**AC servo motor with holding brake and encoder**

**Who needs it and why**
- We supply drive packages to a large maker of packaging machines. Its machines need a small position-controlled axis that stays put when power fails.
- The supply contract is reopened every year. The motor must therefore fit the usual 60 mm servo face, and its bearings and shaft seal must be catalogue sizes sold by several makers.
- Volume: 10,000 a year.

**Performance**
- 400 W: 1.27 N m at 3000 rpm continuous, 3.81 N m peak, 5000 rpm top speed.
- Customer's drive: 220 V, 2.8 A continuous, 8.4 A peak.
- With power off, hold the rated torque, new and worn. Release at 24 V DC less 10%, with the motor hot.
- Report absolute position within one turn over one RS-485 pair, on a 5 V supply.

**Mounting and shaft**
- Flange 60 x 60 mm, pilot 50 h7 x 3 mm, four 5.5 mm holes on a 70 mm circle.
- M5 socket screws go in from the motor side.
- Shaft 14 h6, ending 30 mm from the mounting face, M5 end thread, seat for a 5 x 5 x 20 key.
- Shaft load 180 N radial, 17.5 mm from the face, with 90 N axial either way, for 20,000 h at 3000 rpm.

**Size and mass**
- At most 185 mm behind the mounting face.
- Cable exits on one side only, at most 16 mm high.
- At most 2.2 kg.

**Environment**
- Continuous duty in 40 °C air, on a 250 mm square metal plate.
- IP65, loose connectors excepted.

**Leads**
- Separate power, brake and encoder leads, each at least 200 mm long, with 4-, 2- and 6-way plugs.
- If the power lead is torn out, protective earth must be the last core to part.

## Design

## What the loads ask for

At 3000 rpm, 1.27 N m is 1.27 x 314 = 399 W, so the shaft can be driven directly. A gearbox would add length and backlash for torque that the motor can give by itself.

The 60 mm face limits the diameter, so torque must come from length. The axial room is 185 mm, and it must hold motor, brake and encoder.

## Order along the shaft

From the front come flange and bearing, stator, brake, rear bearing and encoder. The alternative is a brake behind the rear bearing. That shortens the bearing span, but the brake's 30 mm would move the encoder disc that much further from its bearing, where runout grows. I keep the brake inside.

The lengths are 7 for the flange, 90 for the stator housing, 39.5 for the brake housing and 31 for the cover: 167.5 mm.

The cross-section follows from the mounting screws. It is a cross with arms 40 wide and R5 hollows, which an 8.5 mm M5 head passes with 0.4 mm to spare. The arms' rounded lobes carry the M3 assembly screws.

## Torque from a 30 mm bore

The rotor is 29.2 across and 49 long. Rated torque asks for 1.27 / 0.0146 = 87 N over 4,500 mm² of surface, or 19 kPa, which is reasonable without a fan.

I choose twelve slots and ten poles, with a coil round each tooth. A distributed winding spanning three slots would cross about 31 mm at each end instead of 10, which adds copper loss and length. Twelve slots with eight poles would cog 24 times a turn; ten poles make that 60 smaller steps. The price is 250 Hz in the iron at rated speed, hence 0.35 mm electrical sheet.

Each tooth has 45 turns of 0.5 mm wire. At 0.55 mm over the enamel they need 13.6 mm² of the 16.5 beside the tooth, and a 2 mm lane stays free for the winding needle. I estimate 34 V between phases per 1000 rpm. That gives √3 x 34 / 104.7 = 0.56 N m per ampere cold, and 170 V at 5000 rpm, below the 220 V supply. With the magnets at 100 °C, I estimate 1.35 N m at 2.6 A and 3.9 N m at 8.2 A.

Ten N45SH magnets lie on flats of a laminated core under a 0.2 mm glass-fibre wrap. At 5000 rpm each 6.9 g magnet pulls outward with about 25 N. The wrap then sees about 39 N over 9.8 mm², or 4 MPa.

## Keeping the stator tight when hot

The stator housing is extruded 6063-T6. A 90 mm casting with 0.6° of draft would lose 0.9 mm a side; an extrusion keeps its wall along its whole length.

The stack is 55.09 ±0.015 in a 55 JS7 bore, so at least 0.06 tight. With the frame at 101 °C, aluminium outgrows steel by about 11.5 x 10⁻⁶ x 55 x 81 K = 0.051 mm, which leaves 0.009. A pin in a groove of the stack also bars it from turning.

## Shaft and bearings

The front bearing is a 6202, held both ways; the rear one is a 6200, which slides against a wave washer of 58 N. Their centres are 117 apart, and the radial load acts 28 in front of the first. The front bearing takes 180 x 145 / 117 = 223 N and the rear one 43 N.

A forward pull adds to the preload: 148 N axially. The equivalent load is about 400 N, and (7650 / 400)³ gives 7,000 million turns, or 39,000 h at 3000 rpm.

The C45 shaft's critical notch in bending is its 14.3 mm circlip groove, beside the front bearing. There 180 x 22.5 = 4,050 N mm gives 14 MPa before notch effect. Even a notch factor of 4 makes that only 56 MPa, against about 250 that C45 bears in rotating bending, so the shaft is strong enough.

## A brake with two friction faces

Six springs, each 6.2 N/mm and pressed in by 4.1 mm, give 152 N. An armature presses a toothed lining disc against a fixed plate, with both faces working at a mean radius of 17. At a friction of 0.35 the brake holds 2 x 152 x 0.017 x 0.35 = 1.8 N m; at 0.25 it holds 1.29.

A single face would need 1.27 / (0.017 x 0.25) = 299 N. I estimate the coil's pull at 230 N, hot and 10% low, so that brake wouldn't open.

The air gap is 0.2 mm. Three spacers, ground in sets to suit armature and disc, set it and take the armature's torque.

## Reading the angle beside a brake coil

A magnetic encoder would sit about 34 mm from a coil that switches on and off, on a steel shaft that leads its field. I use an optical one: a glass disc on the shaft's tail, a lamp in front and a sensor behind.

The carrier presses into a hole that is bored together with the rear bearing's seat, so disc and sensor share the bearing's axis. A chosen shim sets the disc 0.8 mm from the sensor.

## Leads and sealing

Three moulded outlets, 14.5 high, stand on top. In each, a fork pinches the jacket behind the grommet and stands between ribs, to keep a pull away from the plugs inside. Keyed plugs connect phases, brake and encoder. The earth core lies in a loop and ends in a lug on bare metal, so it comes taut last.

O-rings of 1 mm cord seal the three housing joints in glands 0.7 deep. A 15 x 25 x 5 lip seal closes the shaft, gaskets and grommets close the outlets, and thread sealant shuts their screw holes.

## Making 10,000 a year

- **Flange, brake housing and cover:** die-cast A380, with draft on cast walls and turned seats.
- **Laminations:** 1.4 million of each kind a year, from progressive dies, in strip coated with bonding varnish.
- **Insulators, outlets, forks, bobbin and carrier:** moulded in glass-filled PA6 or PBT.
- **Brake magnet body and hub:** pressed and sintered, since the coil's groove and the hub's teeth come out of the press.
- **Armature and brake plate:** stamped, then ground flat.

Bearings, seals, circlips, keys, screws, magnets and plugs are bought.

## Assembly and service

1. The wound stator is shrunk into its housing from the front, up to a shoulder.
2. The rotor, with flange and front bearing, follows.
3. The brake is closed on a toothed mandrel, which centres its disc, and slides over its hub. At 52 mm across it can't pass the 30 mm stator bore, so it must come from behind.
4. The rear bearing is pressed on by its inner ring, with the shaft standing on its output end. No force passes the front bearing.
5. Brake housing, encoder, cover and outlets follow. The end test stores the encoder's zero.

The encoder is reached by taking off the cover; slack in its cores lets the cover draw off before the plug is pulled. The brake comes out only after the rear bearing is pulled, which I accept.

## Check against the brief

- **Rated and peak torque, drive current:** not shown yet. I estimate them within limits, but the peak by under 5%; to be tested hot. If it falls short, the teeth need more turns, for which the slots have room.
- **5000 rpm:** voltage and wrap allow it; to be tested.
- **Holding torque:** missed. At the lining's friction of 0.35 the brake holds 1.8 N m new and 1.76 worn, but if friction falls to 0.25, 1.29 N m new is a margin of under 2%, which the springs' tolerance can use up, and worn to a 0.3 gap they give 148 N, so 1.26 N m, which misses. An axis that slips can drop its load, so before release the springs must press harder, to hold 1.27 N m at 0.25 even when worn and at the weak end of their tolerance. The coil must be reworked to lift even the strongest of them across the 0.3 gap, hot at 21.6 V, which may lengthen the brake. The model still has the 152 N spring set and the coil as it was before this rework.
- **Brake release hot at 21.6 V:** to be tested with the harder springs and the reworked coil, new and worn.
- **Absolute position over RS-485 at 5 V:** not shown yet. Disc, sensor and leads are drawn, but the board's RS-485 driver, 3.3 V regulator and memory aren't in the model; they must be chosen and placed, then tested.
- **Flange, pilot, shaft and screw access:** met, with 60 x 60, 50 h7 x 3, 5.5 holes on 70, 14 h6 to 30 mm, M5 thread, 5 x 20 keyway, and 0.4 mm beside the screw heads.
- **Shaft load for 20,000 h:** bearing fatigue met, at 39,000 h; grease and the NBR seal lip, which runs at about its usual limit of 100 °C, to be tested.
- **Length:** met, 167.5 mm, which leaves 17.5 for a longer brake. **Cable exits:** met, all on top and 14.5 mm high of the 16 allowed.
- **Mass:** about 1.9 kg estimated; to be weighed.
- **Continuous duty at 40 °C:** to be tested. I estimate the frame at 95 to 101 °C and the winding at 115 to 123 °C, within class F. Painted metal as hot as that burns at a touch, so our mounting instructions must demand a guard on the machine that keeps hands off the motor and still lets air reach it; the buyer has yet to agree to one.
- **IP65:** to be tested.
- **Leads:** met, over 240 mm each, with the plugs asked for. **Earth last:** met by its loop, about 50 mm of core against 20 for a phase.
- **Catalogue bearings and shaft seal:** met.
- **Volume:** the processes suit 10,000 a year; not costed.

Weak spots remain:

- The phase plug may reach 118 °C against a 125 °C grade, and the part numbers of those grades are still to be confirmed.
- There is no winding thermistor; the drive's overload model must guard the motor.
- A rearward load above the 58 N preload can shift the shaft by the circlips' play, nominally 0.2 mm, and the front bearing's own play, which cuts the encoder gap to under 0.6. Before release the sensor must be shown to read there, or the wave washer must press with over 90 N.
- The closed brake leaves about 0.9° of free turn in its teeth; we must ask the customer whether the axis can bear that.
- The encoder's sensor chip has a single source.

design.py (build123d, millimetres) builds the pieces and their assembly, and ends with product, the parts list, where each made piece names the folder of its shop programs. Its other words: bodies: what moves as one, the first standing still; joins: how the copies of a body hold; joints: a tree, each at 0 in the pose drawn; after: joints that move first; stops: copies that meet at the end of a range; springs: their two ends; cables: drawn only; order: each copy with the way it comes from, and how far; show: about six seconds of the product at work; stands: false if it is held, hung or bolted down; mounted: what a wall, door or bench holds; in_place: wound, tied or threaded where it sits; carries: the load of its use; yearly: how many are made in a year; spec: the ratings, loads, sizes and flows of such a product; drives: what moves each axis; tools: tool points with their payload; tolerances: datums, sizes and fits that matter, by piece. Part 1 of 3:

FILE: design.py
"""AC servo motor: 60 mm frame, 400 W, 3000 rpm, with holding brake and optical encoder.

The shaft points along +x and the mounting face is x = 0. Pieces that lie round the
shaft are built about their own Z, which points to the front, with Y up.
"""
from math import atan2, cos, radians, sin, sqrt, tan

from build123d import *

# ---- Frame
FRAME = 60
AXIS_HEIGHT = FRAME / 2
FLANGE_T, HOUSING_L, BRAKE_HOUSING_L, COVER_L = 7, 90, 39.5, 31
X_HOUSING = -FLANGE_T
X_BRAKE_HOUSING = X_HOUSING - HOUSING_L
X_COVER = X_BRAKE_HOUSING - BRAKE_HOUSING_L
ARM_W, LOBE_R, HOLLOW_R = 40, 3.5, 5  # the section is a cross; its hollows clear M5 mounting bolts
SCREW_U, SCREW_V = ARM_W / 2 - LOBE_R, FRAME / 2 - LOBE_R
QUARTERS = (0, 90, 180, 270)
SHELL_DRAFT, NOTCH_DRAFT, LEAD_IN, CORE_FILLET, SEAM = 0.6, 2, 0.4, 0.6, 0.3
M3, M3_CLEAR, M3_CORE, M3_NOTCH, HEAD_ROOM, M3_WASHER_T = 3, 3.4, 2.5, 6.4, 6, 1
SPIGOT_L, SPIGOT_PLAY, SPIGOT_GAP, BORE_LEAD_IN = 3.5, 0.04, 0.5, 0.3
RING_SEAT_D, RING_SEAT_L, RING_CORD = 56.4, 1.4, 1  # seat of an O-ring 55 x 1

# ---- Front flange: standard 60 mm servo face, pilot 50 h7, four holes on a 70 circle
FLANGE_R, FLANGE_DRAFT, FLANGE_EDGE = 5, 1, 0.3
MOUNT_PCD, MOUNT_D = 70, 5.5
PILOT_D, PILOT_H = 49.99, 3
FLANGE_NOTCH_L = 4.5
SEAL_D, SEAL_W, X_SEAL, SEAL_LIP_D, SEAL_LIP_T = 25, 5, -2.5, 23, 1.2  # seat of a shaft seal 15 x 25 x 5
FRONT_BEARING = (15, 35, 11)  # 6202
X_FRONT_BEARING, BEARING_SHOULDER_D = -5, 30
X_COLLAR = X_FRONT_BEARING - FRONT_BEARING[2]
BORE_CLIP_D, BORE_CLIP_T = 37, 1.5  # groove for DIN 472 35
FRONT_BOSS_D, X_FRONT_BOSS = 41, -19.5  # it ends 2 short of the coils
FLANGE_POCKET_D, X_FLANGE_POCKET, RIB_T, RIBS = 51.8, -2.4, 2, 6

# ---- Stator housing
GROOVE_AT, GROOVE_PITCH, GROOVE_R = 11.6, 1.4, 0.45
STATOR_SEAT_D, EXTRUDED_BORE_D, RELIEF_W = 55, 54, 1
END_THREAD_L, END_DRILL_L = 11, 14
WINDOW_AT, WINDOW, WINDOW_R = (-89.3, -3), (7.4, 11.4), 2  # the phase plug's way in
EARTH_AT, EARTH_LUG_ANGLE, LUG_T = (-89.6, 6.3), -25, 0.8
NAMEPLATE, NAMEPLATE_R, X_NAMEPLATE, WARNING_SIDE, X_WARNING, FILM_T = (37, 18.5), 1.5, -49.5, 19, -27, 0.15

# ---- Stator: 12 slots, needle wound with 45 turns of 0.5 wire on each tooth; 54 would go in beside the needle's lane
SLOTS, SHEET_T, SHEETS, FIRST_TOOTH = 12, 0.35, 140, 22.5
STACK_L = SHEET_T * SHEETS
X_STACK = -27.5
X_STACK_END = X_STACK - STACK_L
STATOR_D, STATOR_BORE = STATOR_SEAT_D + 0.09, 30  # shrink fit, held by the die to 0.015 each way; the hot housing gives back 0.03 to 0.05 of it
DOWEL, PIN_AT, PIN_PLAY = (2, 4), (-72, 3.4), 0.2  # under the power outlet, behind a tooth; it clocks the stack and bars it from turning
TOOTH_W, SHOE_AT, YOKE_AT, SLOT_OPENING, SLOT_R = 3.8, 15.9, 24.7, 2, 0.5
PEG_AT, PEG_D, PEG_HOLE_D, PEG_L = 26, 1.2, 1.4, 2
# The liners stand out of the stack by a cuff and lap the insulators, and the wedges lap the liners: 2.5 of creepage from wire to iron
LINER_T, CUFF, WEDGE_H, WEDGE_WEB, WEDGE_PLAY = 0.25, 2.5, 1.2, 0.8, 0.05
LINER_L = STACK_L + 2 * CUFF
SADDLE_R, INSULATOR_DRAFT = 1, 0.6
SADDLE_H = CUFF + SADDLE_R
INNER_CHEEK, OUTER_CHEEK = (2, TOOTH_W, 5.5), (1.2, 11.2, 8)  # thickness, width, height
COIL_BORE_W, NEEDLE_LANE = TOOTH_W + 2 * LINER_T, SLOT_OPENING
COIL_FROM, COIL_TO = SHOE_AT + LINER_T + WEDGE_H + 0.1, YOKE_AT - LINER_T - 0.15
# Six like pairs of teeth, each wound in one go: its first tooth clockwise, seen from the bore, and its second anticlockwise.
# The board feeds a pair at its first tooth (+1) or at its second (-1). With ten poles, that sets the phases 120 degrees apart.
WINDING = [("U", -1), ("V", +1), ("W", -1), ("U", +1), ("V", -1), ("W", +1)]
BOARD_T = 1.6
RING_BOARD_D, RING_BOARD_BORE = 52, 26
COIL_PAD_AT, COIL_PAD_ANGLE = 22.5, 7
PHASE_PINS_AT, PHASE_PITCH, PHASE_PEG_AT, PHASE_PEG_D = 16, 3, 4.32, 3  # Micro-Fit 3.0, single row
PHASE_SOCKET, PHASE_SOCKET_BACK, PHASE_PLUG_END = (12.65, 9.9, 4.4), 1, 16.6  # lengths from its pins
X_RING_BOARD = X_STACK_END - OUTER_CHEEK[2]

# ---- Rotor: 10 surface magnets under a glass-fibre wrap
POLES, CORE_FLAT, CORE_BORE, CORE_RIB = 10, 11.6, 15, 0.5
MAGNET_W, MAGNET_D, ROTOR_D = 7, 28.8, 29.2
BALANCE_D, BALANCE_T = 27, 3

# ---- Shaft: end 14 h6 x 30, tapped M5
SHAFT_D, X_SHAFT_END, X_SHAFT_STEP = 13.995, 30, 5  # the step stops a hub clear of the pilot
END_TAP, END_TAP_CORE, END_TAP_L, END_TAP_DRILL_L = 5, 4.2, 12, 15.5
KEYWAY, X_KEYWAY = (20, 5, 3), 17.5  # for a key DIN 6885 A 5 x 5 x 20, on the underside
BEARING_TIGHT, CORE_TIGHT = 0.005, 0.04  # bearing seats k5; the core's seat is straight-knurled on top of this
COLLAR_D, NECK_D, HUB_BORE, HUB_PLAY, TAIL_D, TAIL_PLAY = 19, 14.5, 12, 0.02, 8, 0.005
HUB_L, HUB_KEY = 10, (8, 4, 2.5)  # seat of a key DIN 6885 A 4 x 4 x 8
SHAFT_CLIP_T, CLIP_PLAY, FRONT_GROOVE_D, HUB_GROOVE_D = 1, 0.1, 14.3, 11.4  # DIN 471 15 and snap ring SW 12
X_TAIL_END, TAIL_TAP_L, TAIL_DRILL_L = -146, 8, 10.5
TAIL_KEY, X_TAIL_KEY = (6, DOWEL[0], 1.2), X_TAIL_END + 4  # seat of the round key that clocks the encoder's hub
TAIL_KEY_AT = TAIL_D / 2 - TAIL_KEY[2] + DOWEL[0] / 2

# ---- Brake housing
BRAKE_ROOM_D, BRAKE_ROOM_DRAFT, REAR_WALL_T, REAR_HOLE_D = 52, 1.2, 3, 18
REAR_BEARING = (10, 30, 9)  # 6200
SUPPORT_RING = (10, 16, 1.2)  # DIN 988; it gives the 6200 a shoulder of the catalogue's height
WAVE_H, WAVE_DRAWN, WAVE_T = 1.5, 1.9, 0.4  # 2.4 high when free, so it presses with 58 N
X_REAR_WALL = X_COVER + REAR_WALL_T
X_REAR_BEARING = X_REAR_WALL + WAVE_H + REAR_BEARING[2]
REAR_BOSS_D, BRAKE_SEAT_D = 36, 52.6
BRAKE_WEB_W, ENCODER_WEB_W, ENCODER_WEB_H, BRAKE_SEAT_T, WELL_D = 10, 7, 3, 4, 5.8
COVER_SEAT_D, COVER_SPIGOT_L, ENCODER_SEAT_D, RING_GROOVE_D, RING_LAND = 54, 4, 50, 52.6, 1.2  # groove of an O-ring 52 x 1
COVER_THREAD_L, COVER_DRILL_L = 7, 10

# ---- Spring brake, 24 V 12 W
# Six springs press with 152 N on two faces at a radius of 17: 1.8 N m at the lining's friction of 0.35, and still 1.3 at 0.25.
# Hot and 10% low, the coil pulls 230 N across the new gap, and lifts the springs until wear has opened the gap to 0.3.
BRAKE_D, BRAKE_FLAT_AT, BRAKE_BORE, MAGNET_BODY_L, BRAKE_PILOT_L = 52, 24.8, 15, 19, 1.5
BRAKE_PILOT_D, BRAKE_PILOT_BORE = REAR_BEARING[1] - 0.2, SUPPORT_RING[1] + 1
X_BRAKE = X_REAR_BEARING + BRAKE_PILOT_L + 0.5
COIL_ROOM, COIL_ROOM_L, LEAD_NOTCH_W = (27, 39.4), 15.5, 6.6
BOBBIN_T, BARREL_T, BOBBIN_TAPER, BOBBIN_PLAY, BOBBIN_TAB_END, BRAKE_SOCKET_AT = 1, 0.9, 0.15, 0.1, 24.6, 22.3
BOBBIN_L = COIL_ROOM_L - 2 * BOBBIN_PLAY
BOBBIN_FILLET = BOBBIN_T / 2
BOBBIN_MOUTH_R = BOBBIN_FILLET + BOBBIN_T  # the wall runs evenly from the barrel into each flange
BRAKE_PCD, BRAKE_SCREW_ANGLES = 44, (30, 150, 270)
SPRINGS, SPRING_PCD, SPRING_D, SPRING_WIRE, SPRING_COILS, SPRING_FREE = 6, 46, 4, 0.7, 11, 17.3
SPRING_POCKET_D, SPRING_POCKET_L = 4.2, 13
AIR_GAP, DISC_D, DISC_T, DISC_RELIEF, FRICTION_BORE = 0.2, 38, 4, 0.4, 30  # only the disc's rim bears
PLATE_D, PLATE_T = 50, 2.3
ARMATURE_D, ARMATURE_BORE, ARMATURE_T = 51, 15.5, 2.8  # it covers both poles, and clears the hub's snap ring
SPRING_L = SPRING_POCKET_L + AIR_GAP
SPACER_D, SPACER_BORE, GUIDE_W = 5, 3.2, 5.25
SPACER_L = AIR_GAP + ARMATURE_T + DISC_T  # ground in sets to suit the measured armature and disc, which holds the gap within 0.02
HUB_TEETH, HUB_ROOT_D, HUB_TIP_D, HUB_TOOTH_W, SPLINE_PLAY, SPLINE_LEAD_IN = 12, 20, 23, 2.6, 0.08, 0.7
X_POLE = X_BRAKE + MAGNET_BODY_L
X_ARMATURE = X_POLE + AIR_GAP
X_DISC = X_ARMATURE + ARMATURE_T
X_PLATE = X_DISC + DISC_T
X_HUB = X_DISC + 0.5 + HUB_L  # the hub runs clear of the armature

# ---- Encoder
ENCODER_PCD, CARRIER_D, CARRIER_H, CARRIER_WALL, POST_D = 40, 46, 15.8, 1.6, 6.6
CARRIER_PILOT_D, CARRIER_PILOT_L = REAR_HOLE_D + 0.07, 2  # its pilot is turned to a light press in the hole that is bored with the bearing's seat
BOARD_PEGS, BOARD_PEG_D, BOARD_PEG_H, BOARD_PEG_PLAY, PEG_POST_D = [(-17.5, -11), (17.5, -11)], 2, 1.5, 0.05, 3.6  # a hole and a slot place the board
PEG_SLOT_L = BOARD_PEG_D + 0.8
TRACK_R, LAMP_D, LAMP_PITCH, LAMP_SEAT, LAMP_BOSS_H = 12, 5.4, 2.54, 7, 9  # TO-46
LAMP_WAY_W, LAMP_WAY_AT = 3.6, 21.5  # the lamp's lead leaves by a gap in the carrier and a notch in the board
CODE_DISC, DISC_PLAY = (10, 30, 0.8), 0.1  # the disc is centred by its tracks, then bonded
ENCODER_HUB_D, ENCODER_HUB_GRIP, ENCODER_FLANGE_D, ENCODER_WEB, ENCODER_FLANGE_TOP = 12, 7, 16, 1.5, 3.3
KEY_GROOVE_D, KEY_GROOVE_L = DOWEL[0] + 0.1, 6
SHIM = (3, 6, 0.5)  # DIN 988; picked from 0.1 to 1 after gauging the tail from the carrier's rim, it sets the disc 0.8 from the sensor
ENCODER_BOARD_D, BOARD_HOLE_D, SOCKET_AT, LAMP_SOCKET_AT = 48, 3.2, (-2.6, 14), (0, -15.6)
GH_PITCH, GH_WIRE_AT = 1.25, (4.7, 2)  # JST GH: where the wires leave the plug, from the socket's middle and from its seat
X_ENCODER_BOARD = X_COVER - CARRIER_H

# ---- Encoder cover
COVER_W = FRAME - 2 * BRAKE_HOUSING_L * tan(radians(SHELL_DRAFT))
COVER_ARM_W, COVER_LOBE_R, COVER_BARREL_D, COVER_EDGE = 38.7, 2.8, 60.2, 0.6
HEAD_POCKET_L, HEAD_POCKET_DRAFT, COVER_NOTCH_L = 5, 3, 7
COVER_ROOM_D, COVER_ROOM_DRAFT, COVER_END_T = 53, 1.8, 2.5

# ---- Cable outlets
OUTLET_H, OUTLET_DRAFT, OUTLET_SEAT_H = 14.5, 1.5, 7.5
OUTLET_WALL, OUTLET_ROOF, OUTLET_LIP, GASKET_T, GASKET_ROOM = 2.5, 2, 0.8, 1.6, 1.25
GROMMET_D, GROMMET_H, GROMMET_L = 8.5, 7, 4
FERRULE_W, FERRULE_T, FERRULE_PLAY, FERRULE_PINCH = 11, 3, 0.05, 0.8  # a fork that pinches each jacket to this share of its width
GUIDE_T, GUIDE_GAP, GUIDE_DRAFT = 1.4, 7.6, 0.6  # the ribs that hold the fork behind the grommet
JACKET_IN = GROMMET_L + FERRULE_T + 0.5
LEAD_HOLE_D, BUSH_BORE, BUSH_L = 8, 6.2, 2.9  # the signal leads' way in, and the gasket's collar that lines it
POWER_OUTLET, X_POWER_OUTLET, POWER_SHOULDER_H, POWER_TOP_W, POWER_SCREW_Y = (29.5, 27), -82, 6.5, 18, 10
SIGNAL_OUTLET, SIGNAL_CORNER, SIGNAL_SCREW = 22, 11, 7.5
SIGNAL_HOLE = (-2, 2)  # the way in, from the outlet's middle
LUMP_PINS, LUMP_PIN_D = [(8.2, 2.8), (-2.8, -8.2)], 1.6  # pins core out the lumps beside the ferrule
BRAKE_OUTLET_AT, ENCODER_OUTLET_AT = (-113, -4.5), (-154, 0)
POWER_LEAD_D, ENCODER_LEAD_D, BRAKE_LEAD_D = 6.5, 6, 5
SLEEVE_L, SLEEVE_T, FAN_L, PLUG_L, PLUG_PITCH = 21, 0.6, 7, 23.7, 4.14
X_TIE, TIE_W, TIE_T = -51, 2.5, 1

BOTTOM = (Align.CENTER, Align.CENTER, Align.MIN)
TOP = (Align.CENTER, Align.CENTER, Align.MAX)


def polar(r, angle):
    return r * cos(radians(angle)), r * sin(radians(angle))


def turned(x, y, angle):
    c, s = polar(1, angle)
    return x * c - y * s, x * s + y * c


def slope(length, angle):
    return length * tan(radians(angle))


TIE_SCREWS = [turned(SCREW_U, SCREW_V, a) for a in QUARTERS]
COVER_SCREWS = [turned(-SCREW_U, SCREW_V, a) for a in QUARTERS]
BRAKE_SCREWS = [polar(BRAKE_PCD / 2, a) for a in BRAKE_SCREW_ANGLES]
SPRING_SPOTS = [polar(SPRING_PCD / 2, k * 360 / SPRINGS) for k in range(SPRINGS)]
ENCODER_SCREWS = [(ENCODER_PCD / 2, 0), (-ENCODER_PCD / 2, 0)]
POWER_SCREWS = [(0, POWER_SCREW_Y), (0, -POWER_SCREW_Y)]
SIGNAL_SCREWS = [(SIGNAL_SCREW, SIGNAL_SCREW), (-SIGNAL_SCREW, -SIGNAL_SCREW)]
TEETH = [FIRST_TOOTH + k * 360 / SLOTS for k in range(SLOTS)]
TOOTH_PAIRS = list(zip(TEETH[::2], TEETH[1::2]))
PAIR_PADS = [(first - COIL_PAD_ANGLE, second + COIL_PAD_ANGLE) for first, second in TOOTH_PAIRS]
LEAD_NOTCH_AT = BRAKE_OUTLET_AT[1] + SIGNAL_HOLE[1]
POLE_ANGLES = [k * 360 / POLES for k in range(POLES)]


def station(x):
    """The place of a piece that lies round the shaft, with its z = 0 at x."""
    return Location(Plane((x, 0, AXIS_HEIGHT), x_dir=(0, 1, 0), z_dir=(1, 0, 0)))


def on_drafted_top(x, y):
    """A seat on top of the two rear castings, which fall away by their draft."""
    return Location((x, y, FRAME - slope(X_BRAKE_HOUSING - x, SHELL_DRAFT)), (0, -SHELL_DRAFT, 0))


POWER_SEAT = Pos(X_POWER_OUTLET, 0, FRAME)
BRAKE_SEAT = on_drafted_top(*BRAKE_OUTLET_AT)
ENCODER_SEAT = on_drafted_top(*ENCODER_OUTLET_AT)
FLIP = Rot(0, 180, 0)


# ---------------------------------------------------------------- Sketches


def outline(points, plane=Plane.XY):
    """A face through points (u, v) or (u, v, corner radius)."""
    with BuildSketch(plane) as sketch:
        with BuildLine():
            Polyline([p[:2] for p in points], close=True)
        make_face()
        for u, v, r in (p for p in points if len(p) == 3):
            fillet(sketch.vertices().sort_by_distance((u, v, 0))[0], r)
    return sketch.sketch


def half_section(points):
    """The (r, z) section of a turned shape."""
    return outline(points, Plane.XZ)


def ring(bore, outside):
    with BuildSketch() as sketch:
        Circle(outside / 2)
        Circle(bore / 2, mode=Mode.SUBTRACT)
    return sketch.sketch


def frame_section():
    quarter = [(FRAME / 2, ARM_W / 2, LOBE_R), (ARM_W / 2, ARM_W / 2, HOLLOW_R), (ARM_W / 2, FRAME / 2, LOBE_R)]
    return outline([(*turned(x, y, a), r) for a in QUARTERS for x, y, r in quarter])


def grooves():
    with BuildSketch() as sketch:
        with GridLocations(FRAME, 2 * GROOVE_AT, 2, 2), GridLocations(0, GROOVE_PITCH, 1, 3):
            Circle(GROOVE_R)
    return sketch.sketch


def housing_section():
    """The extruded section, without its bore."""
    with BuildSketch() as sketch:
        add(frame_section())
        add(grooves(), mode=Mode.SUBTRACT)
    return sketch.sketch


def cover_section():
    with BuildSketch() as sketch:
        Circle(COVER_BARREL_D / 2)
        RectangleRounded(COVER_W, COVER_ARM_W, COVER_LOBE_R)
        RectangleRounded(COVER_ARM_W, COVER_W, COVER_LOBE_R)
        with BuildSketch(mode=Mode.PRIVATE) as flats:
            Rectangle(COVER_W, COVER_W)
        add(flats.sketch, mode=Mode.INTERSECT)
        fillet([v for v in sketch.vertices() if abs(min(abs(v.X), abs(v.Y)) - COVER_ARM_W / 2) < 1e-3 and max(abs(v.X), abs(v.Y)) < SCREW_V - 1], 1)
    return sketch.sketch


def notch(x, y, angle, z, corner=False, width=M3_NOTCH):
    """Room for a screw head at x, y: open toward angle, or as a corner toward angle and angle + 90."""
    r, far = width / 2, 12
    with BuildSketch(Plane.XY.offset(z)) as sketch:
        with Locations(Location((x, y, 0), angle)):
            if corner:
                add(outline([(-r, -r, r), (far, -r), (far, far), (-r, far)]))
            else:
                SlotCenterPoint((far / 2, 0), (0, 0), width)
    return sketch.sketch


def sharp_edges(part, above=-999, below=999):
    """The edges where faces meet at an angle, and which reach above and below these heights."""
    normals = {}
    for face in part.faces():
        for edge in face.edges():
            normals.setdefault(edge, []).append(face.normal_at(edge @ 0.5))
    return [edge for edge, n in normals.items() if n[0].dot(n[-1]) < 0.9 and edge.bounding_box().max.Z > above and edge.bounding_box().min.Z < below]


def drilled(d, depth, core=None, drill_depth=None, angle=140):
    """A hole from z = 0 downward. A blind thread runs out in its core drill's point."""
    with BuildPart() as hole:
        if core:
            points = [(core / 2, -depth), (core / 2, -drill_depth), (0, -drill_depth - slope(core / 2, 90 - angle / 2))]
        else:
            points = [(0, -depth)]
        revolve(half_section([(0, 1), (d / 2, 1), (d / 2, -depth), *points]), Axis.Z)
    return hole.part


# ---------------------------------------------------------------- Frame


def flange_plate(back=-FLANGE_T, front=0):
    with BuildPart() as plate:
        more = slope(-FLANGE_T - back, FLANGE_DRAFT)
        with BuildSketch(Plane.XY.offset(back)):
            RectangleRounded(FRAME + 2 * more, FRAME + 2 * more, FLANGE_R + more)
        extrude(amount=front - back, taper=FLANGE_DRAFT)
        for (x, y), a in zip(TIE_SCREWS, QUARTERS):
            extrude(notch(x, y, a + 90, -FLANGE_NOTCH_L), FLANGE_T, taper=-NOTCH_DRAFT, mode=Mode.SUBTRACT)
    return plate.part


def flange_pocket(back):
    """The cored room between bearing boss and spigot, less its ribs."""
    with BuildPart() as pocket:
        spigot_end = -FLANGE_T - SPIGOT_L
        outer = lambda z: FLANGE_POCKET_D / 2 - slope(z - spigot_end, 3)
        inner = lambda z: FRONT_BOSS_D / 2 + slope(z - X_FRONT_BOSS, 2)
        revolve(half_section([(inner(back), back), (outer(back), back), (outer(X_FLANGE_POCKET), X_FLANGE_POCKET, 1), (inner(X_FLANGE_POCKET), X_FLANGE_POCKET, 1)]), Axis.Z)
        with BuildSketch(Plane.XY.offset(-FLANGE_T)):
            with PolarLocations(FLANGE_POCKET_D / 2 - 2, RIBS):
                Rectangle(12, RIB_T)
        extrude(amount=FLANGE_T, taper=-3, mode=Mode.SUBTRACT)
        fillet(sharp_edges(pocket.part, above=-FLANGE_T + 0.1), CORE_FILLET)
    return pocket.part


def make_front_flange():
    spigot, spigot_end, c = (STATOR_SEAT_D - SPIGOT_PLAY) / 2, -FLANGE_T - SPIGOT_L, LEAD_IN
    seat, clip_end = FRONT_BEARING[1] / 2, X_COLLAR - BORE_CLIP_T - CLIP_PLAY
    with BuildPart() as flange:
        add(flange_plate())
        back, *_, front = flange.faces().sort_by(Axis.Z)
        chamfer(back.edges() + front.edges(), FLANGE_EDGE)
        # Pilot in front; spigot and bearing boss behind
        revolve(half_section([(0, PILOT_H), (PILOT_D / 2 - c, PILOT_H), (PILOT_D / 2, PILOT_H - c), (PILOT_D / 2, -1), (spigot, -1), (spigot, spigot_end + c),
                              (spigot - c, spigot_end), (spigot - 3, spigot_end), (spigot - 3, X_FRONT_BOSS), (0, X_FRONT_BOSS)]), Axis.Z)
        add(flange_pocket(X_FRONT_BOSS - 1), mode=Mode.SUBTRACT)
        # Seal seat, bearing seat and circlip groove
        revolve(half_section([(0, PILOT_H), (SEAL_D / 2 + c, PILOT_H), (SEAL_D / 2, PILOT_H - c), (SEAL_D / 2, X_SEAL), (SEAL_LIP_D / 2, X_SEAL),
                              (SEAL_LIP_D / 2, X_SEAL - SEAL_LIP_T), (BEARING_SHOULDER_D / 2, X_SEAL - SEAL_LIP_T), (BEARING_SHOULDER_D / 2, X_FRONT_BEARING),
                              (seat, X_FRONT_BEARING), (seat, X_COLLAR), (BORE_CLIP_D / 2, X_COLLAR), (BORE_CLIP_D / 2, clip_end), (seat, clip_end),
                              (seat, X_FRONT_BOSS + c), (seat + c, X_FRONT_BOSS), (0, X_FRONT_BOSS)]), Axis.Z, mode=Mode.SUBTRACT)
        with PolarLocations(MOUNT_PCD / 2, 4, 45):
            Hole(MOUNT_D / 2)
        with Locations(*TIE_SCREWS):
            Hole(M3_CLEAR / 2)
    return flange.part


def housing_top(x, y):
    """A place on top of the stator housing, in that piece's own coordinates."""
    return station(X_HOUSING).inverse() * Pos(x, y, FRAME)


HOUSING_TOP_THREADS = [*[(X_POWER_OUTLET + x, y) for x, y in POWER_SCREWS], EARTH_AT]


def make_stator_housing():
    seat, seal, shoulder, c = STATOR_SEAT_D / 2, RING_SEAT_D / 2, X_STACK_END - X_HOUSING, BORE_LEAD_IN
    rear_seat = -HOUSING_L + SPIGOT_L + SPIGOT_GAP
    with BuildPart() as housing:
        extrude(frame_section(), HOUSING_L, dir=(0, 0, -1))
        chamfer(housing.faces().sort_by(Axis.Z)[0].edges(), SEAM)
        extrude(grooves(), HOUSING_L, dir=(0, 0, -1), mode=Mode.SUBTRACT)
        # Bore: an O-ring seat at each end, and the stator's seat up to its shoulder
        revolve(half_section([(0, 0), (seal + c, 0), (seal, -c), (seal, -RING_SEAT_L), (seat + c, -RING_SEAT_L), (seat, -RING_SEAT_L - c),
                              (seat, shoulder + RELIEF_W), (seat + c, shoulder + RELIEF_W), (seat + c, shoulder), (EXTRUDED_BORE_D / 2, shoulder),
                              (EXTRUDED_BORE_D / 2, rear_seat), (seat, rear_seat), (seat, -HOUSING_L + RING_SEAT_L + c),
                              (seat + c, -HOUSING_L + RING_SEAT_L), (seal, -HOUSING_L + RING_SEAT_L), (seal, -HOUSING_L + c), (seal + c, -HOUSING_L),
                              (0, -HOUSING_L)]), Axis.Z, mode=Mode.SUBTRACT)
        with Locations(*TIE_SCREWS, *[Pos(x, y, -HOUSING_L) * FLIP for x, y in TIE_SCREWS]):
            add(drilled(M3, END_THREAD_L, M3_CORE, END_DRILL_L), mode=Mode.SUBTRACT)
        with Locations(*[housing_top(x, y) for x, y in HOUSING_TOP_THREADS]):
            add(drilled(M3, 8), mode=Mode.SUBTRACT)
        with BuildSketch(Plane(housing_top(*WINDOW_AT))):
            RectangleRounded(*WINDOW, WINDOW_R)
        extrude(amount=-8, mode=Mode.SUBTRACT)
        with Locations(housing_top(*PIN_AT)):
            Hole(DOWEL[0] / 2, 8)
    return housing.part


def brake_room_r(z):
    return BRAKE_ROOM_D / 2 - slope(SPIGOT_L - z, BRAKE_ROOM_DRAFT)


def brake_room(front, seat):
    """The cored room of the brake housing, less the bearing boss and the webs that stand up to z = seat."""
    floor, brake_seat = X_REAR_WALL - X_BRAKE_HOUSING, X_BRAKE - X_BRAKE_HOUSING
    boss = lambda z: REAR_BOSS_D / 2 + slope(brake_seat - z, 2)
    with BuildPart() as room:
        revolve(half_section([(0, front), (brake_room_r(front), front), (brake_room_r(floor), floor, 1.2), (boss(floor), floor, 1.2), (boss(seat), seat), (0, seat)]), Axis.Z)
        with BuildSketch(Plane.XY.offset(floor)):
            with PolarLocations(BRAKE_PCD / 2, 3, BRAKE_SCREW_ANGLES[0]):
                Rectangle(14, BRAKE_WEB_W + 1)
        extrude(amount=seat - floor, taper=2, mode=Mode.SUBTRACT)
        with BuildSketch(Plane.XY.offset(floor)):
            with Locations(*[(x, -ENCODER_WEB_W / 2) for x, _ in ENCODER_SCREWS]):
                Rectangle(20, 2 * ENCODER_WEB_W, align=(Align.CENTER, Align.MIN))  # each runs into the web beside it
        extrude(amount=ENCODER_WEB_H, taper=2, mode=Mode.SUBTRACT)
        fillet(sharp_edges(room.part, below=seat - 0.1), CORE_FILLET)
    return room.part


def brake_screw_wells(back):
    """Cored wells for the heads of the brake's screws."""
    floor = X_BRAKE - X_BRAKE_HOUSING - BRAKE_SEAT_T
    with BuildPart() as wells:
        with Locations(*[(x, y, floor) for x, y in BRAKE_SCREWS]):
            Cone(WELL_D / 2 + slope(floor - back, NOTCH_DRAFT), WELL_D / 2, floor - back, align=TOP)
    return wells.part


def outlet_holes(seat, x):
    """Two threads and the lead's way under a signal outlet, for the casting that stands at x."""
    place = station(x).inverse() * seat
    with BuildPart() as holes:
        with Locations(*[place * Pos(*p) for p in SIGNAL_SCREWS]):
            add(drilled(M3, 9))
        with Locations(place * Pos(*SIGNAL_HOLE)):
            add(drilled(LEAD_HOLE_D, 8))
    return holes.part


def make_brake_housing():
    spigot, rear_spigot, back, c = (STATOR_SEAT_D - SPIGOT_PLAY) / 2, (COVER_SEAT_D - SPIGOT_PLAY) / 2, -BRAKE_HOUSING_L, LEAD_IN
    seat, floor, bearing, end = X_BRAKE - X_BRAKE_HOUSING, X_REAR_WALL - X_BRAKE_HOUSING, REAR_BEARING[1] / 2, back - COVER_SPIGOT_L
    with BuildPart() as housing:
        extrude(frame_section(), BRAKE_HOUSING_L, dir=(0, 0, -1), taper=SHELL_DRAFT)
        chamfer(housing.faces().sort_by(Axis.Z)[0].edges(), SEAM)
        revolve(half_section([(0, 0), (spigot, 0), (spigot, SPIGOT_L - c), (spigot - c, SPIGOT_L), (0, SPIGOT_L)]), Axis.Z)
        # The cover's spigot, with its O-ring groove
        revolve(half_section([(ENCODER_SEAT_D / 2, back), (rear_spigot, back), (rear_spigot, back - RING_LAND), (RING_GROOVE_D / 2, back - RING_LAND),
                              (RING_GROOVE_D / 2, back - RING_LAND - RING_SEAT_L), (rear_spigot, back - RING_LAND - RING_SEAT_L), (rear_spigot, end + c),
                              (rear_spigot - c, end), (ENCODER_SEAT_D / 2, end)]), Axis.Z)
        add(brake_room(SPIGOT_L + 1, seat), mode=Mode.SUBTRACT)
        # Brake seat, bearing seat and the hole that centres the encoder
        revolve(half_section([(0, SPIGOT_L), (BRAKE_SEAT_D / 2 + c, SPIGOT_L), (BRAKE_SEAT_D / 2, SPIGOT_L - c), (BRAKE_SEAT_D / 2, seat), (bearing + c, seat), (bearing, seat - c),
                              (bearing, floor), (REAR_HOLE_D / 2, floor), (REAR_HOLE_D / 2, back + c), (REAR_HOLE_D / 2 + c, back), (0, back)]), Axis.Z, mode=Mode.SUBTRACT)
        add(brake_screw_wells(end - 0.1), mode=Mode.SUBTRACT)
        with Locations(*TIE_SCREWS, *BRAKE_SCREWS):
            Hole(M3_CLEAR / 2)
        with Locations(*[Pos(x, y, back) * FLIP for x, y in COVER_SCREWS]):
            add(drilled(M3, COVER_THREAD_L, M3_CORE, COVER_DRILL_L), mode=Mode.SUBTRACT)
        with Locations(*[Pos(x, y, back) * FLIP for x, y in ENCODER_SCREWS]):
            add(drilled(M3, REAR_WALL_T + ENCODER_WEB_H + 1), mode=Mode.SUBTRACT)
        add(outlet_holes(BRAKE_SEAT, X_BRAKE_HOUSING), mode=Mode.SUBTRACT)
    return housing.part


def cover_body():
    with BuildPart() as body:
        extrude(cover_section(), COVER_L, dir=(0, 0, -1), taper=SHELL_DRAFT)
        chamfer(body.faces().sort_by(Axis.Z)[0].edges(), COVER_EDGE)
        for (x, y), a in zip(COVER_SCREWS, QUARTERS):
            extrude(notch(x, y, a + 90, COVER_NOTCH_L - COVER_L, corner=True, width=HEAD_ROOM), COVER_NOTCH_L + 1, dir=(0, 0, -1), taper=-NOTCH_DRAFT, mode=Mode.SUBTRACT)
    return body.part


def cover_room(front):
    """The cored inside of the cover, and the pockets for the heads of the long screws."""
    floor = COVER_END_T - COVER_L
    r = lambda z: COVER_ROOM_D / 2 + slope(z, COVER_ROOM_DRAFT)
    with BuildPart() as room:
        revolve(half_section([(0, front), (r(front), front), (r(floor), floor, 1.5), (0, floor)]), Axis.Z)
        for (x, y), a in zip(TIE_SCREWS, QUARTERS):
            extrude(notch(x, y, a, -HEAD_POCKET_L, corner=True, width=HEAD_ROOM), HEAD_POCKET_L + front, taper=-HEAD_POCKET_DRAFT)
    return room.part


def make_encoder_cover():
    seat, depth = COVER_SEAT_D / 2, -COVER_SPIGOT_L - SPIGOT_GAP
    with BuildPart() as cover:
        add(cover_body())
        add(cover_room(1), mode=Mode.SUBTRACT)
        revolve(half_section([(0, 0), (seat + BORE_LEAD_IN, 0), (seat, -2 * BORE_LEAD_IN), (seat, depth), (0, depth)]), Axis.Z, mode=Mode.SUBTRACT)
        with Locations(*COVER_SCREWS):
            Hole(M3_CLEAR / 2)
        add(outlet_holes(ENCODER_SEAT, X_COVER), mode=Mode.SUBTRACT)
    return cover.part


def make_nameplate():
    with BuildPart() as plate:
        with BuildSketch():
            RectangleRounded(*NAMEPLATE, NAMEPLATE_R)
        extrude(amount=FILM_T)
    return plate.part


WARNING_OUTLINE = [(*polar(WARNING_SIDE / sqrt(3), a), 1) for a in (0, 120, 240)]


def make_warning_label():
    with BuildPart() as label:
        extrude(outline(WARNING_OUTLINE), FILM_T)
    return label.part


# ---------------------------------------------------------------- Cable outlets: z up from the seat, x to the front


def power_plan(inset):
    with BuildSketch() as plan:
        RectangleRounded(POWER_OUTLET[0] - 2 * inset, POWER_OUTLET[1] - 2 * inset, max(1.6 - inset, 1.2))
    return plan.sketch


def signal_plan(inset):
    h, r = SIGNAL_OUTLET / 2 - inset, max(1.6 - inset, 1.2)
    cut = h - SIGNAL_CORNER + inset * (2 - sqrt(2))
    return outline([(h, h, r), (-h, h, r), (-h, -h, r), (cut, -h, r), (h, -cut, r)])


def power_gable(inset):
    """The sloping shoulders and the roof, seen from the front."""
    top, half, side = OUTLET_H - (OUTLET_ROOF if inset else 0), POWER_TOP_W / 2, POWER_OUTLET[1] / 2
    run = (side - half) / (OUTLET_H - POWER_SHOULDER_H)
    at = lambda z: half + (OUTLET_H - z) * run - inset
    return outline([(-at(-1), -1), (at(-1), -1), (at(top), top), (-at(top), top)], Plane.YZ)


POWER_NOTCHES = [(x, y, a, False) for (x, y), a in zip(POWER_SCREWS, (90, 270))]
SIGNAL_NOTCHES = [(x, y, a, True) for (x, y), a in zip(SIGNAL_SCREWS, (0, 180))]
POWER_MOUTH = Plane((POWER_OUTLET[0] / 2, 0, GROMMET_H), x_dir=(0, 1, 0), z_dir=(1, 0, 0))
SIGNAL_MOUTH = Plane(((SIGNAL_OUTLET - SIGNAL_CORNER) / 2, -(SIGNAL_OUTLET - SIGNAL_CORNER) / 2, GROMMET_H), x_dir=(1, 1, 0), z_dir=(1, -1, 0))
BOSS_W, LAND_W = M3_NOTCH + 2 * 1.5, 5.6


def gasket_plan(plan, notches, play):
    """Inside the outlet's lip and the lands by which its screws clamp it solid."""
    with BuildSketch() as sketch:
        add(plan(OUTLET_LIP + play))
        for x, y, a, corner in notches:
            add(notch(x, y, a, 0, corner, LAND_W + 2 * play), mode=Mode.SUBTRACT)
    return sketch.sketch


def ferrule_guide(mouth, width):
    """Ribs at both sides of the ferrule and behind it, which take a push or a twist on the lead."""
    seat, lean = Plane((mouth.origin.X, mouth.origin.Y, 0), x_dir=mouth.x_dir, z_dir=(0, 0, 1)), slope(OUTLET_H - OUTLET_ROOF, GUIDE_DRAFT)
    back, inward = GROMMET_L + FERRULE_T + FERRULE_PLAY + lean, (Align.CENTER, Align.MIN)
    with BuildPart() as guide:
        with BuildSketch(seat):
            Rectangle(width, back + GUIDE_T, align=inward)
        extrude(amount=OUTLET_H, taper=-GUIDE_DRAFT)
        for w, length in ((FERRULE_W + 2 * FERRULE_PLAY, back), (GUIDE_GAP, 2 * back)):
            with BuildSketch(seat):
                Rectangle(w, length, align=inward)
            extrude(amount=OUTLET_H, taper=GUIDE_DRAFT, mode=Mode.SUBTRACT)
    return guide.part


def outlet_room(plan, notches, guide, gabled):
    """The inside of an outlet, with the recess for its gasket."""
    with BuildPart() as room:
        extrude(plan(OUTLET_WALL), OUTLET_H - OUTLET_ROOF, taper=OUTLET_DRAFT)
        if gabled:
            extrude(power_gable(OUTLET_WALL), POWER_OUTLET[0], both=True, mode=Mode.INTERSECT)
        for x, y, a, corner in notches:
            extrude(notch(x, y, a, 0, corner, BOSS_W), OUTLET_H, taper=-OUTLET_DRAFT, mode=Mode.SUBTRACT)
        fillet(sharp_edges(room.part, above=GASKET_ROOM), CORE_FILLET)
        add(guide, mode=Mode.SUBTRACT)
        extrude(gasket_plan(plan, notches, 0), GASKET_ROOM)
    return room.part


def outlet_body(plan, notches, gabled):
    with BuildPart() as body:
        extrude(plan(0), OUTLET_H, taper=OUTLET_DRAFT)
        if gabled:
            extrude(power_gable(0), POWER_OUTLET[0], both=True, mode=Mode.INTERSECT)
        for x, y, a, corner in notches:
            extrude(notch(x, y, a, OUTLET_SEAT_H, corner, HEAD_ROOM), OUTLET_H, taper=-OUTLET_DRAFT, mode=Mode.SUBTRACT)
    return body.part


def outlet(plan, notches, mouth, guide_w, gabled, cored=()):
    with BuildPart() as cover:
        add(outlet_body(plan, notches, gabled))
        with Locations(*[n[:2] for n in notches]):
            Cone(M3_CLEAR / 2 + 0.08, M3_CLEAR / 2, OUTLET_SEAT_H, align=BOTTOM, mode=Mode.SUBTRACT)
        add(outlet_room(plan, notches, ferrule_guide(mouth, guide_w), gabled), mode=Mode.SUBTRACT)
        for x, y in cored:
            with Locations((x, y)):
                Cone(LUMP_PIN_D / 2 + 0.1, LUMP_PIN_D / 2, OUTLET_SEAT_H - 1, align=BOTTOM, mode=Mode.SUBTRACT)
        with Locations(mouth):
            Cylinder(GROMMET_D / 2, OUTLET_WALL + 1, align=TOP, mode=Mode.SUBTRACT)
    return cover.part


def make_power_outlet():
    return outlet(power_plan, POWER_NOTCHES, POWER_MOUTH, FERRULE_W + 2 * GUIDE_T, True)


def make_signal_outlet():
    return outlet(signal_plan, SIGNAL_NOTCHES, SIGNAL_MOUTH, SIGNAL_OUTLET, False, LUMP_PINS)


def make_power_gasket():
    """Drawn free; the outlet's lip stops it at a squeeze of a fifth. Its window passes the phase plug and leaves the housing bare for the earth lug."""
    with BuildPart() as seal:
        with BuildSketch():
            add(gasket_plan(power_plan, POWER_NOTCHES, 0.15))
            with Locations((WINDOW_AT[0] - X_POWER_OUTLET, WINDOW_AT[1])):
                RectangleRounded(*WINDOW, WINDOW_R, mode=Mode.SUBTRACT)
            with Locations(Location((EARTH_AT[0] - X_POWER_OUTLET, EARTH_AT[1], 0), EARTH_LUG_ANGLE)):
                Circle(HEAD_ROOM / 2 + 0.1, mode=Mode.SUBTRACT)
                add(outline([(0, 1.7), (7, 1.7), (11.5, 3.4, 1), (12.5, 0.5, 1), (5, -5), (0, -5)]), mode=Mode.SUBTRACT)
        extrude(amount=GASKET_T)
    return seal.part


def make_signal_gasket():
    """Drawn free, likewise. Its collar lines the hole that the cores pass."""
    r, bore = LEAD_HOLE_D / 2 + 0.1, BUSH_BORE / 2
    with BuildPart() as seal:
        with BuildSketch():
            add(gasket_plan(signal_plan, SIGNAL_NOTCHES, 0.15))
            with Locations(SIGNAL_HOLE):
                Circle(bore, mode=Mode.SUBTRACT)
        extrude(amount=GASKET_T)
        with BuildPart(mode=Mode.PRIVATE) as collar:
            revolve(half_section([(bore, 0), (r, 0), (r, LEAD_IN - BUSH_L), (r - 0.3, -BUSH_L), (bore, -BUSH_L)]), Axis.Z)
        with Locations(SIGNAL_HOLE):
            add(collar.part)
    return seal.part


def ferrule_floor(lead_d):
    """The bottom of the fork, from the middle of the lead that it squeezes oval."""
    return -lead_d / 2 / FERRULE_PINCH ** 0.5


def ferrule(lead_d):
    """A fork, pressed up over the jacket between the outlet's ribs; the gasket keeps it there. It squeezes the lead oval, and backs the grommet."""
    foot, tip = GASKET_ROOM - GROMMET_H, OUTLET_H - OUTLET_ROOF - GROMMET_H - FERRULE_PLAY
    side = lambda y: FERRULE_W / 2 - slope(y + GROMMET_H, GUIDE_DRAFT)
    jaw, floor = FERRULE_PINCH * lead_d / 2, ferrule_floor(lead_d)
    half = [(side(foot), foot, 0.4), (side(tip - LEAD_IN), tip - LEAD_IN), (side(tip) - LEAD_IN, tip), (jaw + 1, tip), (jaw, tip - 2), (jaw, floor, jaw - 0.2)]
    with BuildPart() as fork:
        extrude(outline([*half, *[(-x, *rest) for x, *rest in half[::-1]]]), FERRULE_T, dir=(0, 0, 1))
    return fork.part


def make_power_ferrule():
    return ferrule(POWER_LEAD_D)


def make_brake_ferrule():
    return ferrule(BRAKE_LEAD_D)


def make_encoder_ferrule():
    return ferrule(ENCODER_LEAD_D)


# ---------------------------------------------------------------- Stator

HALF_SLOT = 180 / SLOTS


def beside_middle(x, distance):
    """The point x along the tooth on +X that lies so far from the slot's middle."""
    return x, slope(x, HALF_SLOT) - distance / cos(radians(HALF_SLOT))


def slot_side(inset=0):
    """The corners of a slot beside the tooth on +X: at the shoe's tip, at the shoe, at the yoke, and in the slot's middle."""
    shoe, yoke, tooth = SHOE_AT + inset, YOKE_AT - inset, TOOTH_W / 2 + inset
    return [(shoe, beside_middle(SHOE_AT, SLOT_OPENING / 2)[1]), (shoe, tooth), (yoke, tooth), beside_middle(yoke, 0)]


def across_slot(point):
    """The same point on the other side of the slot."""
    return (*turned(point[0], -point[1], 2 * HALF_SLOT), *point[2:])


def slot_outline():
    """One slot with its opening, which runs on into the bore."""
    mouth = turned(STATOR_BORE / 2 - 1, -SLOT_OPENING / 2, HALF_SLOT)
    lip, shoe, yoke, middle = slot_side()
    side = [mouth, lip, (*shoe, SLOT_R), (*yoke, SLOT_R)]
    return [*side, middle, *map(across_slot, side[::-1])]


def pin_notch():
    """The groove along the stack in which the housing's pin stands."""
    w, floor = (DOWEL[0] + PIN_PLAY) / 2, FRAME / 2 - DOWEL[1] - PIN_PLAY
    return [(PIN_AT[1] - w, floor, 0.3), (PIN_AT[1] + w, floor, 0.3), (PIN_AT[1] + w, STATOR_D / 2 + 0.5), (PIN_AT[1] - w, STATOR_D / 2 + 0.5)]


def make_stator_lamination():
    with BuildPart() as sheet:
        with BuildSketch():
            add(ring(STATOR_BORE, STATOR_D))
            with PolarLocations(0, SLOTS, FIRST_TOOTH):
                add(outline(slot_outline()), mode=Mode.SUBTRACT)
            with PolarLocations(PEG_AT, SLOTS, FIRST_TOOTH):
                Circle(PEG_HOLE_D / 2, mode=Mode.SUBTRACT)
            add(outline(pin_notch()), mode=Mode.SUBTRACT)
        extrude(amount=SHEET_T)
    return sheet.part


def make_slot_liner():
    """Film, creased hot; z = 0 is the end of one cuff."""
    def skin(inset):
        lip, *corners = slot_side(inset)
        shoe, yoke, middle = ((*p, SLOT_R - inset) for p in corners)
        return [lip, shoe, yoke, middle, *map(across_slot, (yoke, shoe, lip))]

    with BuildPart() as liner:
        extrude(outline(skin(0) + skin(LINER_T)[::-1]), LINER_L, dir=(0, 0, 1))
    return liner.part


def make_slot_wedge():
    """Pushed in after winding. Its head shuts the slot over the liner's lips, and its web parts the two coils."""
    lip, (shoe, flank), *_ = slot_side(LINER_T)
    top, edge = shoe + WEDGE_H, flank + WEDGE_PLAY
    side = [lip, (shoe, edge, 0.3), (top, edge, 0.3), (*beside_middle(top, WEDGE_WEB / 2), 0.3), (*beside_middle(COIL_TO, WEDGE_WEB / 2), 0.3)]
    with BuildPart() as wedge:
        extrude(outline([*side, *map(across_slot, side[::-1])]), LINER_L, dir=(0, 0, 1))
    return wedge.part


def make_tooth_insulator():
    """Sits on the end of the tooth on +X, between the cuffs of two liners. The coil is wound over its saddle, between its cheeks."""
    w, top, foot = TOOTH_W / 2, TOOTH_W / 2 - slope(SADDLE_H, INSULATOR_DRAFT), PEG_AT + PEG_D / 2 + 0.15
    with BuildPart() as cap:
        extrude(outline([(-w, 0), (w, 0), (top, SADDLE_H, SADDLE_R), (-top, SADDLE_H, SADDLE_R)], Plane.YZ.offset(COIL_FROM - 0.5)), YOKE_AT - COIL_FROM + 1, dir=(1, 0, 0))
        for x, (t, width, height) in ((COIL_FROM - INNER_CHEEK[0] / 2, INNER_CHEEK), (YOKE_AT + OUTER_CHEEK[0] / 2, OUTER_CHEEK)):
            with BuildSketch():
                with Locations((x, 0)):
                    Rectangle(t, width)
            extrude(amount=height, taper=INSULATOR_DRAFT)
        with Locations((YOKE_AT + 0.5, 0, 0)):
            Box(foot - YOKE_AT - 0.5, 2.4, 1.2, align=(Align.MIN, Align.CENTER, Align.MIN))
        with Locations((PEG_AT, 0, 0)):
            Cylinder(PEG_D / 2, PEG_L, align=TOP)
    return cap.part


def coil_build(x):
    """How thick the winding lies on the tooth, x from the axis. It leaves the needle a lane as wide as the slot's opening."""
    return beside_middle(x, NEEDLE_LANE / 2)[1] - COIL_BORE_W / 2


def make_coil():
    """45 turns of 0.5 mm enamelled wire, drawn as their envelope; z = 0 is the middle of the stack."""
    length = STACK_L + 2 * SADDLE_H
    with BuildPart() as coil:
        for x in (COIL_FROM, COIL_TO):
            with BuildSketch(Plane.YZ.offset(x)):
                b = coil_build(x)
                RectangleRounded(COIL_BORE_W + 2 * b, length + 2 * b, SADDLE_R + b)
        loft(ruled=True)
        with BuildSketch(Plane.YZ):
            RectangleRounded(COIL_BORE_W, length, SADDLE_R)
        extrude(amount=YOKE_AT, mode=Mode.SUBTRACT)
    return coil.part


def make_connection_board():
    with BuildPart() as board:
        extrude(ring(RING_BOARD_BORE, RING_BOARD_D), BOARD_T)
        with Locations((-WINDOW_AT[1], PHASE_PINS_AT + PHASE_PEG_AT)):
            Hole(PHASE_PEG_D / 2)
    return board.part

# ---------------------------------------------------------------- Rotor


def shaft_steps():
    """Diameter and rear end of each step of the shaft, from the front."""
    return [(SHAFT_D, X_SHAFT_STEP), (FRONT_BEARING[0] + BEARING_TIGHT, X_COLLAR), (COLLAR_D, X_STACK + BALANCE_T),
            (CORE_BORE + CORE_TIGHT, X_STACK_END - BALANCE_T - 0.5), (NECK_D, X_HUB), (HUB_BORE - HUB_PLAY, X_REAR_BEARING + SUPPORT_RING[2]),
            (REAR_BEARING[0] + BEARING_TIGHT, X_REAR_BEARING - REAR_BEARING[2] - 0.5), (TAIL_D - TAIL_PLAY, X_TAIL_END)]


SHAFT_GROOVES = [(FRONT_GROOVE_D, X_FRONT_BEARING), (HUB_GROOVE_D, X_HUB - HUB_L - SHAFT_CLIP_T - CLIP_PLAY)]  # diameter, rear flank
SHAFT_CHAMFERS = (0.5, 0.3, 0.2, 0.2, 0.2, 0.2, 0.4, 0.4)  # the lead-in of each step
END_SINK_D, TAIL_SINK_D = 5.6, 3.8
KEYWAYS = [(KEYWAY, X_KEYWAY, SHAFT_D), (HUB_KEY, X_HUB - HUB_L / 2, HUB_BORE), (TAIL_KEY, X_TAIL_KEY, TAIL_D)]  # sizes, middle, the shaft's diameter there


def shaft_profile():
    """The (r, z) outline from the output end to the tail."""
    points, front = [], X_SHAFT_END
    for (d, rear), c in zip(shaft_steps(), SHAFT_CHAMFERS):
        r = d / 2
        points += [(r - c, front), (r, front - c), (r, rear)] if front > X_COLLAR - 1 else [(r, front), (r, rear + c), (r - c, rear)]
        front = rear
    return points


def make_shaft():
    with BuildPart() as shaft:
        revolve(half_section([(0, X_SHAFT_END), *shaft_profile(), (0, X_TAIL_END)]), Axis.Z)
        for d, z in SHAFT_GROOVES:
            with BuildSketch(Plane.XY.offset(z)):
                add(ring(d, COLLAR_D))
            extrude(amount=SHAFT_CLIP_T + CLIP_PLAY, mode=Mode.SUBTRACT)
        for (length, width, depth), z, d in KEYWAYS:
            with BuildSketch(Plane.XZ.offset(d / 2 - depth)):
                with Locations((0, z)):
                    SlotOverall(length, width, rotation=90)
            extrude(amount=depth + 1, mode=Mode.SUBTRACT)
        with Locations((0, 0, X_SHAFT_END)):
            add(drilled(END_TAP, END_TAP_L, END_TAP_CORE, END_TAP_DRILL_L), mode=Mode.SUBTRACT)
            Cone(0, END_SINK_D / 2, END_SINK_D / 2, align=TOP, mode=Mode.SUBTRACT)
        with Locations(Pos(0, 0, X_TAIL_END) * FLIP):
            add(drilled(M3, TAIL_TAP_L, M3_CORE, TAIL_DRILL_L), mode=Mode.SUBTRACT)
            Cone(0, TAIL_SINK_D / 2, TAIL_SINK_D / 2, align=TOP, mode=Mode.SUBTRACT)
    return shaft.part


def rotor_outline():
    """Ten flats, with a small rib between them that spaces the magnets."""
    y = MAGNET_W / 2 + 0.05
    flat = [(CORE_FLAT + CORE_RIB, -y, 0.2), (CORE_FLAT, -y), (CORE_FLAT, y), (CORE_FLAT + CORE_RIB, y, 0.2)]
    return [(*turned(*p[:2], a), *p[2:]) for a in POLE_ANGLES for p in flat]


def make_rotor_lamination():
    with BuildPart() as sheet:
        extrude(outline(rotor_outline()), SHEET_T)
        Hole(CORE_BORE / 2)
    return sheet.part


def make_magnet():
    with BuildPart() as magnet:
        with BuildSketch():
            Circle(MAGNET_D / 2)
            with Locations((CORE_FLAT, 0)):
                Rectangle(MAGNET_D, MAGNET_W, align=(Align.MIN, Align.CENTER), mode=Mode.INTERSECT)
        extrude(amount=STACK_L)
    return magnet.part


def tube(bore, outside, length):
    with BuildPart() as piece:
        extrude(ring(bore, outside), length)
    return piece.part


def make_rotor_wrap():
    return tube(MAGNET_D, ROTOR_D, STACK_L)


def make_balance_ring():
    return tube(CORE_BORE, BALANCE_D, BALANCE_T)


# ---------------------------------------------------------------- Brake


def brake_section():
    """The magnet body's outline; its flat clears the tip of an outlet's screw."""
    with BuildSketch() as section:
        Circle(BRAKE_D / 2)
        with Locations((0, BRAKE_FLAT_AT)):
            Rectangle(BRAKE_D, BRAKE_D, align=(Align.CENTER, Align.MIN), mode=Mode.SUBTRACT)
    return section.sketch


def coil_room():
    """The coil's groove, and the notch in which its socket stands."""
    with BuildSketch() as room:
        add(ring(*COIL_ROOM))
        with Locations((LEAD_NOTCH_AT, BRAKE_PCD / 2)):
            Rectangle(LEAD_NOTCH_W, 12)
    return room.sketch


def brake_pilot():
    """The (r, z) section of the pilot, which is hollow for the bearing's support ring."""
    r, bore, c = BRAKE_PILOT_D / 2, BRAKE_PILOT_BORE / 2, BORE_LEAD_IN
    return [(bore, 0), (bore + slope(BRAKE_PILOT_L, 10), -BRAKE_PILOT_L), (r - c, -BRAKE_PILOT_L), (r, c - BRAKE_PILOT_L), (r, 0)]


def make_brake_magnet_body():
    """z = 0 is its back, which a pilot centres in the bearing seat."""
    with BuildPart() as body:
        extrude(brake_section(), MAGNET_BODY_L)
        Hole(BRAKE_BORE / 2)
        revolve(half_section(brake_pilot()), Axis.Z)
        with BuildSketch(Plane.XY.offset(MAGNET_BODY_L)):
            add(coil_room())
        extrude(amount=-COIL_ROOM_L, mode=Mode.SUBTRACT)
        with Locations(*[(x, y, MAGNET_BODY_L) for x, y in SPRING_SPOTS]):
            Hole(SPRING_POCKET_D / 2, SPRING_POCKET_L)
        with Locations(*BRAKE_SCREWS):
            Hole(M3 / 2)
    return body.part


BOBBIN_BORE, BOBBIN_D = COIL_ROOM[0] + BOBBIN_PLAY, COIL_ROOM[1] - 2 * BOBBIN_PLAY
BOBBIN_ROOT = BOBBIN_T + BOBBIN_TAPER
BARREL_D = BOBBIN_BORE + 2 * (BARREL_T + BOBBIN_TAPER)


def make_brake_bobbin():
    """The tab on its rear flange clocks it in the magnet body's notch, and carries the coil's socket."""
    bore, barrel, rim = BOBBIN_BORE / 2, BARREL_D / 2, BOBBIN_D / 2
    with BuildPart() as bobbin:
        revolve(half_section([(bore, 0, BOBBIN_MOUTH_R), (rim, 0), (rim, BOBBIN_T), (barrel, BOBBIN_ROOT, BOBBIN_FILLET), (barrel, BOBBIN_L - BOBBIN_ROOT, BOBBIN_FILLET),
                              (rim, BOBBIN_L - BOBBIN_T), (rim, BOBBIN_L), (bore + BOBBIN_TAPER, BOBBIN_L, BOBBIN_MOUTH_R)]), Axis.Z)
        with BuildSketch():
            with Locations((LEAD_NOTCH_AT, BOBBIN_TAB_END)):
                RectangleRounded(LEAD_NOTCH_W - 4 * BOBBIN_PLAY, BOBBIN_TAB_END - barrel - 2, 0.5, align=(Align.CENTER, Align.MAX))
        extrude(amount=BOBBIN_T)
    return bobbin.part


def make_brake_coil():
    """1000 turns of 0.224 mm wire under a wrap of tape, drawn as their envelope."""
    with BuildPart() as coil:
        extrude(ring(BARREL_D, BOBBIN_D), BOBBIN_L - 2 * BOBBIN_ROOT)
        fillet(coil.edges().filter_by(GeomType.CIRCLE).group_by(SortBy.RADIUS)[0], BOBBIN_FILLET)
    return coil.part


def make_brake_spring():
    return tube(SPRING_D - 2 * SPRING_WIRE, SPRING_D, SPRING_L)


def make_brake_armature():
    with BuildPart() as plate:
        with BuildSketch():
            add(ring(ARMATURE_BORE, ARMATURE_D))
            for (x, y), a in zip(BRAKE_SCREWS, BRAKE_SCREW_ANGLES):
                add(notch(x, y, a, 0, width=GUIDE_W), mode=Mode.SUBTRACT)
        extrude(amount=ARMATURE_T)
    return plate.part


def make_brake_plate():
    with BuildPart() as plate:
        extrude(ring(FRICTION_BORE, PLATE_D), PLATE_T)
        with Locations(*BRAKE_SCREWS):
            Hole(M3_CLEAR / 2)
    return plate.part


def make_brake_spacer():
    return tube(SPACER_BORE, SPACER_D, SPACER_L)


def spline(play):
    """Twelve straight-sided teeth; play widens them for the disc."""
    with BuildSketch() as teeth:
        Circle(HUB_TIP_D / 2 + 2 * play)
        with BuildSketch(mode=Mode.PRIVATE) as star:
            Circle(HUB_ROOT_D / 2 + 2 * play)
            with PolarLocations(HUB_TIP_D / 2, HUB_TEETH):
                Rectangle(6, HUB_TOOTH_W + 2 * play)
        add(star.sketch, mode=Mode.INTERSECT)
        fillet(teeth.vertices(), 0.3)
    return teeth.sketch


def keyed_bore(d):
    """The hub's bore, with a keyway to DIN 6885."""
    with BuildSketch() as bore:
        Circle(d / 2)
        Rectangle(HUB_KEY[1] + 0.04, HUB_BORE / 2 + 1.8, align=(Align.CENTER, Align.MAX))
    return bore.sketch


def spline_lead_in(play, z_small, z_large, growth):
    """The spline's ends: its root, flanks and tips draw in by growth toward z_small from the size that play gives them at z_large."""
    sizes = ((z_small, -growth), (z_large, 0))
    with BuildPart(mode=Mode.PRIVATE) as tooth:
        for z, more in sizes:
            with BuildSketch(Plane.XY.offset(z)):
                Rectangle(HUB_TIP_D / 2 + play + more, HUB_TOOTH_W + 2 * (play + more), align=(Align.MIN, Align.CENTER))
        loft(ruled=True)
    with BuildPart() as ends:
        revolve(half_section([(0, z_small), *[(HUB_ROOT_D / 2 + play + more, z) for z, more in sizes], (0, z_large)]), Axis.Z)
        with PolarLocations(0, HUB_TEETH):
            add(tooth.part)
    return ends.part
